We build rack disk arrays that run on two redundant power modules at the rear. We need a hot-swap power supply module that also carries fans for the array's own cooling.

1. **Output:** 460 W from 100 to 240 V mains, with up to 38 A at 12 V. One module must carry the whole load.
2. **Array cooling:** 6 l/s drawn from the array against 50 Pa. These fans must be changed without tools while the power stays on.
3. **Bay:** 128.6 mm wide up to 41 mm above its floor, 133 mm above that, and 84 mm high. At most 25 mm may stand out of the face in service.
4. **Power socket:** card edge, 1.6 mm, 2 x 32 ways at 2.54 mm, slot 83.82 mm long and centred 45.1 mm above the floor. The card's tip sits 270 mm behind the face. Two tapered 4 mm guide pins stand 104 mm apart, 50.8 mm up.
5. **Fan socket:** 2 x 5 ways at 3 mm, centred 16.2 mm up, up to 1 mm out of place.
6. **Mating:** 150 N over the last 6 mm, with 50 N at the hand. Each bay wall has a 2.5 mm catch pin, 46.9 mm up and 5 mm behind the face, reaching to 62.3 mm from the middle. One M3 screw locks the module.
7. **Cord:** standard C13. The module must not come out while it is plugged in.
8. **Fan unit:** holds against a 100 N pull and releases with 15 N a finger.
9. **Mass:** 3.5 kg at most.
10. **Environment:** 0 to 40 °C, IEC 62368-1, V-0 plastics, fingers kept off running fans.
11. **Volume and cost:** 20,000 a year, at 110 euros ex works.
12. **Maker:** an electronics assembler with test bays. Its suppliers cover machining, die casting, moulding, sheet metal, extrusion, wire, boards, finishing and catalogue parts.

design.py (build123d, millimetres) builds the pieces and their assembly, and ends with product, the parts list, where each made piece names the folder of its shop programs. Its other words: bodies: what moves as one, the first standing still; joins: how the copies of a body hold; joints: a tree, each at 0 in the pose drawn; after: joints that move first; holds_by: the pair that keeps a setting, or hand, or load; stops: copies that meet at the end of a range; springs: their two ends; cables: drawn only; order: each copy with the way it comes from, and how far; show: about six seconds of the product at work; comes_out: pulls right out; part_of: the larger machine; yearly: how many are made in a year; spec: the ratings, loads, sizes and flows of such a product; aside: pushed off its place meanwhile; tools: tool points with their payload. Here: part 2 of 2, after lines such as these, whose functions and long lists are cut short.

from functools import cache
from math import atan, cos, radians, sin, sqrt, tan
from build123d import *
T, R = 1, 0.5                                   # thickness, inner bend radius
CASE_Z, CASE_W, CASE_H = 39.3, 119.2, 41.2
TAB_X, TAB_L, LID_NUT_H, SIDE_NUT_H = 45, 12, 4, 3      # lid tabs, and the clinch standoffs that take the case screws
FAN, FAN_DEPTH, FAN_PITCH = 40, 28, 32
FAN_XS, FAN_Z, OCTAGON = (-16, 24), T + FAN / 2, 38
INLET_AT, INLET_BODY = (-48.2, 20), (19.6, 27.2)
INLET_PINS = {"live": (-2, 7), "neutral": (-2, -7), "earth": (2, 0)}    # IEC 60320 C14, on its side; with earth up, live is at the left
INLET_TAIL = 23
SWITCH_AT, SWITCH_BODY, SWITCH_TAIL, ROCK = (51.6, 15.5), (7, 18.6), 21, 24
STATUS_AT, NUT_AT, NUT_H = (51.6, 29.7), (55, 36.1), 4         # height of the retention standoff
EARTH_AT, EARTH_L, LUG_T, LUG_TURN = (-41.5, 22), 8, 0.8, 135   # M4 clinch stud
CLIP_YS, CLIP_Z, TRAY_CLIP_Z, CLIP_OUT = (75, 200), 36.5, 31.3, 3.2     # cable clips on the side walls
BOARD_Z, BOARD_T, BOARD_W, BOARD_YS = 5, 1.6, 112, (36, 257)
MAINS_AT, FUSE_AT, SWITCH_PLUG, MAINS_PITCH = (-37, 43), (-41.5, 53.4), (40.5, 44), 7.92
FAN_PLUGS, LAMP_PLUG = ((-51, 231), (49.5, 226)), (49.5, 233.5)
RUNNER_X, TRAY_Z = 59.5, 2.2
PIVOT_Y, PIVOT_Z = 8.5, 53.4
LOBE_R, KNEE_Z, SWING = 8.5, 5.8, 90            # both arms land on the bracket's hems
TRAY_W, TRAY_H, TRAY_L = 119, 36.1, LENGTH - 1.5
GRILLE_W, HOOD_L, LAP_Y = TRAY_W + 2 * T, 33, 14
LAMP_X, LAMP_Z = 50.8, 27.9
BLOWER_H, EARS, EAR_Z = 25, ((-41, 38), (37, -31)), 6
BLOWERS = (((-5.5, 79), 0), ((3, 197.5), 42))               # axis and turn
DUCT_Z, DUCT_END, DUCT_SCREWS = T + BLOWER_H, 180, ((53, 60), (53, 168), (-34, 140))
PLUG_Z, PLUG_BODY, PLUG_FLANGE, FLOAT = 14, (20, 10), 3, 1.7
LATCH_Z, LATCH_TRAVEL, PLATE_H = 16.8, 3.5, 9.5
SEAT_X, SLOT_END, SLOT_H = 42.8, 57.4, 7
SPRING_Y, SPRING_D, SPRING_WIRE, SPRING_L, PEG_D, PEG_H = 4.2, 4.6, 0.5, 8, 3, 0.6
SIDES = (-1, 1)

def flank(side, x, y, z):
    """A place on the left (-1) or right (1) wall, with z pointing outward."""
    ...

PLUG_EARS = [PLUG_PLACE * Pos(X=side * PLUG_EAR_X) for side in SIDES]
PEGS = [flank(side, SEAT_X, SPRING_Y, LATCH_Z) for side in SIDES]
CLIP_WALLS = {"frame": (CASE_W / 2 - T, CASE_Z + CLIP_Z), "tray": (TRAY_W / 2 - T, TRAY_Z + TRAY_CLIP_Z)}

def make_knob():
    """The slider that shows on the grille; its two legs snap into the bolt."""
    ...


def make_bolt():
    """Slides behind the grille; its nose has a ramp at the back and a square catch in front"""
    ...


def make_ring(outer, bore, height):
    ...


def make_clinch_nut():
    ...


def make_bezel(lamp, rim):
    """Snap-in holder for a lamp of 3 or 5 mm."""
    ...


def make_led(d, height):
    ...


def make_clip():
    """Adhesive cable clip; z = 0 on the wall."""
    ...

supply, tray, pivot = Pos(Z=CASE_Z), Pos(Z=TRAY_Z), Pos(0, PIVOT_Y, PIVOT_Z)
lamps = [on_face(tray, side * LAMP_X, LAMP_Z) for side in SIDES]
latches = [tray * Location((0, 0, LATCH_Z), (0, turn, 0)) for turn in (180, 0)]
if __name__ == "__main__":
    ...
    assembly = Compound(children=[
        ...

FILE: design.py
        *[tray * at * Pos(Z=-T) * Rot(X=180) * make_clinch_nut() for at in PLUG_EARS],  # Plug nut
        *[flank(side, x, y, z) * make_clip() for x, z in CLIP_WALLS.values() for side in SIDES for y in CLIP_YS],  # Cable clip
        *[at * make_bezel(5, 7.7) for at in lamps],  # Fault bezel
        *[at * Pos(Z=-5) * make_led(5, 8.6) for at in lamps],  # Fault LED
        *[at * make_knob() for at in latches],  # Latch knob
        *[at * make_bolt() for at in latches],  # Latch bolt

        *[tray * at * make_ring(SPRING_D, SPRING_D - 2 * SPRING_WIRE, SPRING_L) for at in PEGS],  # Latch spring
    ])


def made(folder, material="steel DC01", finish="zinc steel", **more):
    return {"folder": folder, "material": material, "finish": finish, **more}


def bought(name, finish="black plastic", material="PBT-GF30 V0", **more):
    return {"bought": name, "finish": finish, "material": material, **more}


def screw(name, d, pitch, start, length):
    thread = {"male": True, "d": d, "pitch": pitch, "from": [0, 0, -start], "to": [0, 0, -length]}
    return bought(name, "nickel", "steel", threads=[thread])


def copies(name, count):
    return [f"{name}-{n + 1}" for n in range(count)]


def put(what, way=None, travel=50):
    return {"put": what if isinstance(what, list) else [what], **({"from": way, "travel": travel} if way else {})}


def lead(body, colour, d, *points):
    """A wire through points."""
    ways = [Vector(b) - Vector(a) for a, b in zip([points[0], *points], [*points[1:], points[-1]])]
    return {"d": d, "finish": f"{colour} plastic", "through": [[body, p, list(w.normalized())] for p, w in zip(points, ways)]}


def bundle(body, gap, *points, colours=("red", "black")):
    """Thin wires side by side."""
    return [lead(body, colour, 1.1, *[list(Vector(p) + Vector(gap) * (n - (len(colours) - 1) / 2)) for p in points])
            for n, colour in enumerate(colours)]


def inlet_tail(pole, back=0):
    return [INLET_AT[0] + INLET_PINS[pole][0], INLET_TAIL + back, CASE_Z + INLET_AT[1] + INLET_PINS[pole][1]]


def switch_tail(side, back=0):
    return [SWITCH_AT[0], SWITCH_TAIL + back, CASE_Z + SWITCH_AT[1] + 5 * side]


def header(at, up=0, dx=0, dy=0):
    return [at[0] + dx, at[1] + dy, CASE_Z + BOARD_Z + BOARD_T + up]


def on_strut(x, r):
    return [x - r * cos(radians(30)), T + 0.3, CASE_Z + FAN_Z + r * sin(radians(30))]


def through_clips(body, side, start, up=0):
    x, z = CLIP_WALLS[body]
    return [[side * (x - CLIP_OUT), y, z + up] for y in (start, *CLIP_YS)]


def plug_way(x, z, ahead=0):
    return [x, TRAY_L - T - 4 - ahead, TRAY_Z + PLUG_Z + z]


ABOVE, BELOW, FRONT, REAR, LEFT, RIGHT = [0, 0, 1], [0, 0, -1], [0, -1, 0], [0, 1, 0], [-1, 0, 0], [1, 0, 0]
AXIAL = "fan 40 x 28 12 V 3.4 W 16 CFM 130 Pa, with locked-rotor signal"
BLOWER = "blower fan 97 x 94 x 25 12 V 9 W 24 CFM 250 Pa, with locked-rotor signal"
INLET = "IEC 60320 C14 inlet 250 V 10 A, snap-in"
SWITCH = "rocker switch 250 V 10 A, snap-in, 19 x 7"
PLUG = f"blind-mate panel plug on two bushes, 2 x 5 ways at 3 mm, 5 A, float {FLOAT}"
DEVICES = ["Bridge rectifier-1", *copies("MOSFET", 3), "Boost diode-1", *copies("Output rectifier", 2)]
MAGNETICS = ["Filter choke-1", "Boost choke-1", "Output choke-1", "Bulk capacitor-1", "Transformer-1"]
LATCHES = {"left latch": 1, "right latch": 2}
GUARDS = [[f"Guard outer ring-{n}", f"Guard inner ring-{n}", f"Guard leg-{2 * n - 1}", f"Guard leg-{2 * n}"] for n in (1, 2)]
WASHERS = copies("Spring washer", 13)
BLOWER_WASHERS = WASHERS[9:]
CASE_CLIPS, TRAY_CLIPS = copies("Cable clip", 4), copies("Cable clip", 8)[4:]
LUG_END = list(Vector(*EARTH_AT, CASE_Z + T + 2) + Vector(10, 0).rotate(Axis.Z, LUG_TURN))
LAMPS_Z, FAN_WIRES = TRAY_Z + LAMP_Z, ("red", "black", "yellow")
BLOWER_LEADS = ([[-38, 118, 20], [-48, 145, 14], [-54, 180, 16], [-52, 225, 16], [-25, 248, 14]], [[36.5, 227, 14], [38, 238, 14], [24, 248, 14]])

product = {
    "name": "460 W redundant hot-swap power supply module with cooling module",
    "yearly": 20000,
    "part_of": "rack disk array",
    "pieces": {
        "Bracket": made("bracket"),
        "Case": made("case"),
        "Lid": made("lid"),
        "Handle": made("handle", finish="black paint"),
        "Pivot rivet": made("pivot_rivet", "cold-heading steel C10C", set=True),
        "Guard leg": made("guard_leg", "mild steel S235", "nickel"),
        "Guard inner ring": made("guard_inner_ring", "mild steel S235", "nickel"),
        "Guard outer ring": made("guard_outer_ring", "mild steel S235", "nickel"),
        "Main board": made("main_board", "FR4", "green plastic"),
        "Control board": made("control_board", "FR4", "green plastic"),
        "Standby board": made("standby_board", "FR4", "green plastic"),
        "Insulator": made("insulator", "PC V0", "white plastic", flexible=True),
        "Lid film": made("lid_film", "PC V0", "white plastic", flexible=True),
        "Primary heat sink": made("primary_sink", "aluminium 6063-T6", "aluminium"),
        "Secondary heat sink": made("secondary_sink", "aluminium 6063-T6", "aluminium"),
        "Thermal pad": made("thermal_pad", "silicone", "grey rubber"),      # ceramic-filled, on glass cloth
        "Tray": made("tray"),
        "Grille": made("grille"),
        "Divider": made("divider"),
        "Duct": made("duct"),
        "Finger strip": made("finger_strip", "stainless spring steel 301", "stainless steel", flexible=True),
        "Latch knob": made("latch_knob", "PC-ABS V0", "black plastic"),
        "Latch bolt": made("latch_bolt", "PC-ABS V0", "black plastic"),
        "Latch spring": made("latch_spring", "spring steel", "steel"),
        "Case screw": screw("countersunk cross-recess screw M3x5, small head, locking patch", 3, 0.5, 0.9, 5),
        "Fan screw": screw("countersunk cross-recess tapping screw 4 x 11 for fans", 4, -1.4, 1, 11),
        **{name: {"bought": "ISO7045 M3x6"} for name in ("Board screw", "Sink screw", "Blower screw", "Duct screw", "Thermostat screw")},     # with a locking patch
        "Device screw": {"bought": "ISO7045 M3x10"},
        "Plug screw": {"bought": "ISO7045 M3x8"},
        "Plug nut": {"bought": "CLINCH M3"},
        "Earth stud": {"bought": f"STUD M4x{EARTH_L}"},
        "Earth nut": {"bought": "ISO4032 M4"},
        "Spring washer": {"bought": "DIN137 M3"},
        "Wave washer": {"bought": "DIN137 M4"},
        **{f"{name} standoff": {"bought": f"STANDOFF M3x{h}"} for name, h in
           (("Lid", LID_NUT_H), ("Side", SIDE_NUT_H), ("Retention", NUT_H), ("Board", BOARD_Z), ("Blower", EAR_Z), ("Duct", DUCT_Z))},
        "Cable clip": bought("adhesive cable clip 12 x 8", "white plastic", "PA6 V0"),
        "Toothed washer": bought("toothed lock washer DIN 6797 M4", "zinc steel", "spring steel"),
        "Earth lug": bought("crimp ring terminal M4, 1 mm2", "tin", "copper"),
        "Fan frame": bought(AXIAL, grams=32),
        "Fan rotor": bought(AXIAL, grams=18),
        "Blower casing": bought(BLOWER, grams=75),
        "Blower wheel": bought(BLOWER, grams=55),
        "Inlet": bought(INLET, material="PA6 V0"),
        "Inlet pin": bought(INLET, "nickel", "brass"),
        "Inlet earth pin": bought(INLET, "nickel", "brass"),
        "Switch": bought(SWITCH, material="PA6 V0"),
        "Rocker": bought(SWITCH, material="PA6 V0"),
        "Status bezel": bought("snap-in LED holder 3 mm", material="PA6 V0"),
        "Fault bezel": bought("snap-in LED holder 5 mm", material="PA6 V0"),
        "Status LED": {"bought": "LED 3", "finish": "#8a8455 plastic"},      # red and green chips, back to back on two leads
        "Fault LED": {"bought": "LED 5", "finish": "#8c1016 plastic"},
        "Tray plug": bought(PLUG, grams=5),
        "Plug bush": bought(PLUG, "nickel", "brass"),
        "Thermostat": bought("thermostat TO-220, opens at 110 C, insulated tab, gold contacts", grams=2),
        # Losses at full load on 230 V
        "Bridge rectifier": bought("bridge rectifier GBJ2506, 600 V 25 A, 8 W loss", grams=7),
        "MOSFET": bought("MOSFET TO-247, 600 V 0.19 ohm, 6 W loss", grams=6),
        "Boost diode": bought("SiC diode TO-247-2, 650 V 10 A, 3 W loss", grams=6),
        "Output rectifier": bought("dual Schottky diode TO-247, 60 V 60 A, 11 W loss", grams=6),
        "Filter choke": bought("common-mode choke 2 x 2.2 mH 6 A, 2 W loss", "copper", "ferrite and copper", grams=30),
        "Boost choke": bought("toroidal choke 200 uH 7 A, 5 W loss", "copper", "powder core and copper", grams=55),
        "Output choke": bought("toroidal choke 10 uH 40 A, 4 W loss", "copper", "powder core and copper", grams=55),
        "Bulk capacitor": bought("electrolytic capacitor 330 uF 450 V, 35 x 30", "dark brown plastic", "aluminium", grams=42),
        "Control header": bought("right-angle pin header 1 x 8, 2.54 mm"),
        "Standby header": bought("right-angle pin header 1 x 27, 2.54 mm, 13 pins fitted"),
        "Standby transformer": bought("flyback transformer EE16, 10 VA, 132 kHz, 3 kV, 0.5 W loss", "#d9b52c plastic", "ferrite and copper", grams=9),
        "Transformer": bought("forward transformer PQ32/25, 500 VA, 140 kHz, 33:3, 3 kV, 6 W loss", "#d9b52c plastic", "ferrite and copper", grams=90),
    },
    "bodies": {
        "frame": ["Bracket-1"],
        "handle": ["Handle-1"],
        "rocker": ["Rocker-1"],
        "tray": ["Tray-1", "Grille-1", "Divider-1", "Duct-1", "Finger strip-1", "Tray plug-1",
                 *copies("Blower standoff", 4), *copies("Blower screw", 4), *BLOWER_WASHERS, *TRAY_CLIPS,
                 *copies("Duct standoff", 3), *copies("Duct screw", 3),
                 *[c for name in ("Blower casing", "Plug bush", "Plug screw", "Plug nut",
                                  "Fault bezel", "Fault LED", "Latch spring") for c in copies(name, 2)]],
        **{name: [f"Latch knob-{n}", f"Latch bolt-{n}"] for name, n in LATCHES.items()},
        **{f"fan {n}": [f"Fan rotor-{n}"] for n in (1, 2)},
        **{f"blower {n}": [f"Blower wheel-{n}"] for n in (1, 2)},
    },

    "joins": [
        *[[c, "Bracket-1", "stake"] for c in copies("Pivot rivet", 2)],
        # All standoffs, the stud and the plug's nuts are self-clinching: the sheet flows into a groove under a flush head
        *[[c, "Case-1", "press"] for c in ("Retention standoff-1", "Earth stud-1", *copies("Board standoff", 6),
                                           *copies("Lid standoff", 4), *copies("Side standoff", 4))],
        *[[c, "Case-1", "snap"] for c in ("Inlet-1", "Switch-1", "Status bezel-1")],
        ["Status LED-1", "Status bezel-1", "press"],    # each holder's fingers close behind its lamp's flange
        *[[ring, leg, "weld"] for guard in GUARDS for ring in guard[:2] for leg in guard[2:]],      # resistance welds
        # Chokes, bulk capacitor and the two small boards are also bedded in silicone
        *[[c, "Main board-1", "solder"] for c in DEVICES + MAGNETICS + copies("Thermostat", 2)],
        *[[f"{card} header-1", f"{on} board-1", "solder"] for card in ("Control", "Standby") for on in (card, "Main")],
        ["Standby transformer-1", "Standby board-1", "solder"],
        *[[c, "Tray-1", "weld"] for c in ("Grille-1", "Divider-1")],                                # spot welds
        *[[c, "Tray-1", "press"] for c in copies("Blower standoff", 4) + copies("Duct standoff", 3) + copies("Plug nut", 2)],
        ["Insulator-1", "Case-1", "glue"], ["Lid film-1", "Lid-1", "glue"],                         # adhesive backs
        *[[c, wall, "glue"] for wall, clips in (("Case-1", CASE_CLIPS), ("Tray-1", TRAY_CLIPS)) for c in clips],
        ["Finger strip-1", "Grille-1", "glue"],                                                     # conductive tape
        *[[f"Fault bezel-{n}", "Grille-1", "snap"] for n in (1, 2)],
        *[[f"Fault LED-{n}", f"Fault bezel-{n}", "press"] for n in (1, 2)],
        *[[f"Latch knob-{n}", f"Latch bolt-{n}", "snap"] for n in (1, 2)],
    ],
    "joints": [
        {"name": "handle", "type": "hinge", "on": "frame", "moves": "handle", "at": [0, PIVOT_Y, PIVOT_Z], "axis": RIGHT,
         "range": [0, SWING], "holds_by": ["Wave washer-1", "Handle-1"]},
        {"name": "rocker", "type": "hinge", "on": "frame", "moves": "rocker", "at": [SWITCH_AT[0], 0, CASE_Z + SWITCH_AT[1]],
         "axis": LEFT, "range": [0, ROCK], "holds_by": ["Switch-1", "Rocker-1"]},
        {"name": "tray", "type": "slide", "on": "frame", "moves": "tray", "at": [0, 0, TRAY_Z], "axis": FRONT,
         "range": [0, 280], "comes_out": True, "after": dict.fromkeys(LATCHES, LATCH_TRAVEL)},
        *[{"name": name, "type": "slide", "on": "tray", "moves": name, "at": [-way[0] * SLOT_END, T, TRAY_Z + LATCH_Z],
           "axis": way, "range": [0, LATCH_TRAVEL]} for name, way in zip(LATCHES, (RIGHT, LEFT))],
        *[{"name": f"fan {n}", "type": "hinge", "on": "frame", "moves": f"fan {n}", "at": [x, T, CASE_Z + FAN_Z], "axis": FRONT}
          for n, x in enumerate(FAN_XS, 1)],
        *[{"name": f"blower {n}", "type": "hinge", "on": "tray", "moves": f"blower {n}", "at": [*at, TRAY_Z + T], "axis": ABOVE}
          for n, (at, _) in enumerate(BLOWERS, 1)],
    ],
    "stops": [
        {"joint": "handle", "at": 0, "between": ["Handle-1", "Retention standoff-1"]},
        {"joint": "handle", "at": SWING, "between": ["Handle-1", "Bracket-1"]},
        {"joint": "tray", "at": 0, "between": ["Tray-1", "Bracket-1"]},
        *[{"joint": name, "at": at, "between": [f"Latch knob-{n}", "Grille-1"]} for name, n in LATCHES.items() for at in (0, LATCH_TRAVEL)],
    ],
    "springs": [{"copy": f"Latch spring-{n}", "from": ["tray", [side * SEAT_X, SPRING_Y, TRAY_Z + LATCH_Z]],
                 "to": [name, [side * (SEAT_X + SPRING_L), SPRING_Y, TRAY_Z + LATCH_Z]]} for (name, n), side in zip(LATCHES.items(), SIDES)],
    # Mains joints are sleeved, and low-voltage leads in the supply are double-insulated. The line passes the fuse first and crosses
    # to the switch on the main board, so no mains lead lies behind a fan. The backplane feeds the blowers and, through its own
    # resistors, the fault lamps. The plugs on the leads, and the fans' leads between the flanges of their frames, are left off
    "cables": [
        lead("frame", "brown", 2.2, inlet_tail("live"), inlet_tail("live", 5), [-47, 36, 72],
             header(MAINS_AT, 22, -MAINS_PITCH / 2), header(MAINS_AT, 0, -MAINS_PITCH / 2)),
        lead("frame", "blue", 2.2, inlet_tail("neutral"), inlet_tail("neutral", 5), [-44, 33, 63], [-38, 38, 72],
             header(MAINS_AT, 22, MAINS_PITCH / 2), header(MAINS_AT, 0, MAINS_PITCH / 2)),
        *[lead("frame", "brown", 2.2, switch_tail(s), switch_tail(s, 5), [50 + 2 * s, 33, 66 + 3 * s], [46, SWITCH_PLUG[1] + 4 * s - 2, 73],
               header(SWITCH_PLUG, 22, dy=s * MAINS_PITCH / 2), header(SWITCH_PLUG, dy=s * MAINS_PITCH / 2)) for s in SIDES],
        lead("frame", "#7fb522", 2.2, inlet_tail("earth"), inlet_tail("earth", 3), [-53, 30, 59], [-55, 33, 49], [-52, 32.5, 43], LUG_END),
        *[wire for x in FAN_XS for wire in bundle("frame", [0.6, 0, 1], on_strut(x, 12.5), on_strut(x, 19.5), colours=FAN_WIRES)],
        *[wire for s, x, at, gap in zip(SIDES, FAN_XS, FAN_PLUGS, ([1.2, 2, 0], [2, -1.2, 0])) for wire in
          bundle("frame", gap, [x + s * 17, T + FAN_DEPTH, 78], [x + s * 22, 34, 78], [s * 52, 42, 77],
                 *through_clips("frame", s, 55, 0.7), header(at, 22), header(at), colours=FAN_WIRES)],
        *bundle("frame", [2.5, 0, 0], [STATUS_AT[0], 7, CASE_Z + STATUS_AT[1]], [STATUS_AT[0], 18, 70], [55, 35, 74],
                *through_clips("frame", 1, 55, -1), [54, 222, 74], header(LAMP_PLUG, 20), header(LAMP_PLUG)),
        *[wire for s in SIDES for wire in
          bundle("tray", [2.5, 0, 0], [s * LAMP_X, 9, LAMPS_Z], [s * LAMP_X, 16, LAMPS_Z], *through_clips("tray", s, HOOD_L - 2),
                 [s * 53, 222, 32], [s * 35, 245, 26], plug_way(s * 4.5, 1.5, 4), plug_way(s * 4.5, 1.5))],
        *[wire for s, way in zip(SIDES, BLOWER_LEADS) for wire in
          bundle("tray", [2.5, 0, 0], *way, plug_way(s * 4.5, -1.5, 4), plug_way(s * 4.5, -1.5))],
        *[lead("tray", "yellow", 1.1, *[[x, y, z + 1.5] for x, y, z in way], plug_way(0, s * 1.5, 6), plug_way(0, s * 1.5))
          for s, way in zip(SIDES, BLOWER_LEADS)],      # the blowers' signals take the plug's two middle ways
    ],
    "order": [
        *[{"group": f"guard {n}", "steps": [put(guard[2]), put(guard[0], REAR), put(guard[1], REAR), put(guard[3], FRONT)]}
          for n, guard in enumerate(GUARDS, 1)],
        *[{"group": name, "steps": [put(f"{name} heat sink-1"), put(pads, RIGHT), put([*devices, f"Thermostat-{n}"], RIGHT),
                                    put([*washers, WASHERS[6 + n]], RIGHT), put([*screws, f"Thermostat screw-{n}"], RIGHT)]}
          for n, name, pads, devices, washers, screws in (
              (1, "Primary", copies("Thermal pad", 4), DEVICES[:5], WASHERS[:5], copies("Device screw", 5)),
              (2, "Secondary", copies("Thermal pad", 6)[4:], DEVICES[5:], WASHERS[5:7], copies("Device screw", 7)[5:]))],
        {"group": "lined lid", "steps": [put("Lid-1"), put("Lid film-1", BELOW)]},
        *[{"group": f"pivot {n}", "steps": [put(f"Pivot rivet-{n}"), put(f"Wave washer-{n}", way)]} for n, way in ((1, RIGHT), (2, LEFT))],
        {"group": "control card", "steps": [put("Control board-1"), put("Control header-1", LEFT)]},
        {"group": "standby card", "steps": [put("Standby board-1"), put(["Standby header-1", "Standby transformer-1"], LEFT)]},
        {"group": "board", "steps": [
            put("Main board-1"), put(MAGNETICS[0], ABOVE), put("@Primary", ABOVE), put("@Secondary", ABOVE), put(copies("Sink screw", 4), BELOW),
            put(MAGNETICS[1:], ABOVE), put("@control card", ABOVE), put("@standby card", ABOVE)]},
        {"group": "supply", "steps": [
            put("Case-1"), put(["Earth stud-1", *copies("Board standoff", 6)], BELOW), put("Retention standoff-1", REAR),
            put(copies("Lid standoff", 4), ABOVE), put(copies("Side standoff", 2), LEFT), put(copies("Side standoff", 4)[2:], RIGHT),
            put("Insulator-1", ABOVE), {"put": ["@board"], "path": [[0, 0, 1.3], [0, -11.5, 0], [0, 0, 50]]}, put(copies("Board screw", 6), ABOVE),
            *[put(part, ABOVE) for part in ("Toothed washer-1", "Earth lug-1", "Toothed washer-2", "Earth nut-1")],
            *[step for n in (1, 2) for step in (put([f"Fan frame-{n}", f"Fan rotor-{n}"], ABOVE), put(f"@guard {n}", FRONT))],
            put(copies("Fan screw", 8), FRONT),
            put(["Inlet-1", "Inlet earth pin-1", *copies("Inlet pin", 2)], FRONT), put(["Switch-1", "Rocker-1"], FRONT),
            put("Status bezel-1", FRONT), {"put": ["Status LED-1"], "path": [[0, 16, 0], [0, 0, 30]]},
            put(CASE_CLIPS, ABOVE), put("@lined lid", ABOVE), put(copies("Case screw", 4), ABOVE)]},
        {"group": "cooling module", "steps": [
            put("Tray-1"), put("Divider-1", ABOVE), put("Grille-1", ABOVE),
            put(copies("Blower standoff", 4) + copies("Duct standoff", 3), BELOW), put(copies("Plug nut", 2), FRONT),
            *[{"put": [f"Latch bolt-{n}"], "path": [[-side * 5.2, 0, 0], [0, 36, 0], [0, 0, 40]]} for n, side in enumerate(SIDES, 1)],
            put(copies("Latch spring", 2), FRONT), put(copies("Latch knob", 2), FRONT),
            put(copies("Fault bezel", 2), FRONT), {"put": copies("Fault LED", 2), "path": [[0, 18, 0], [0, 0, -6], [0, 22, 0], [0, 0, 40]]},
            put(["Tray plug-1", *copies("Plug bush", 2)], REAR), put(copies("Plug screw", 2), REAR),
            *[put([f"Blower casing-{n}", f"Blower wheel-{n}"], ABOVE) for n in (1, 2)],
            put(BLOWER_WASHERS, ABOVE), put(copies("Blower screw", 4), ABOVE),
            put("Duct-1", ABOVE), put(copies("Duct screw", 3), ABOVE), put(TRAY_CLIPS, ABOVE), put("Finger strip-1", ABOVE)]},
        {"group": "bracket", "steps": [
            put("Bracket-1"), put("Handle-1", FRONT), put("@pivot 1", LEFT), put("@pivot 2", RIGHT), put("@supply", REAR, 280),
            put(["Case screw-5", "Case screw-6"], LEFT), put(["Case screw-7", "Case screw-8"], RIGHT)]},
        put("@cooling module"),
        {**put("@bracket", REAR, 280),                  # the ramps push the latches in until they click
         "aside": {f"Latch {part}-{n}": [-side * LATCH_TRAVEL, 0, 0] for part in ("knob", "bolt") for n, side in enumerate(SIDES, 1)}},
    ],
    "show": [
        {"move": {"handle": SWING}, "seconds": 0.7},
        {"move": {"handle": 0}, "seconds": 0.6},
        {"move": dict.fromkeys(LATCHES, LATCH_TRAVEL), "seconds": 0.4},
        {"move": {"tray": 170}, "seconds": 1.1},
        {"move": {"tray": 0}, "seconds": 1},
        {"move": dict.fromkeys(LATCHES, 0), "seconds": 0.2},
        {"move": {"rocker": ROCK}, "light": True, "seconds": 0.4},
        {"move": dict.fromkeys(("fan 1", "fan 2", "blower 1", "blower 2"), 1440), "seconds": 2, "steady": True},
    ],
    "spec": {
        "size": [132, 295, 82.5], "grams": 3170, "volts": 230, "watts": 460,      # 100 to 240 V in, 460 W out
        "mates": [["Inlet-1", "C14"], ["Case-1", "fan 40 seat"]],
        "swap": {"pull": FRONT, "grip": "Handle-1", "release": "handle", "tools": True},
        "air": {"in": REAR, "watts": 90, "rise": 15},       # the supply's own loss; the blowers carry off the array's heat besides
        "loads": [{"joint": "handle", "newtons": 50}],
    },
}
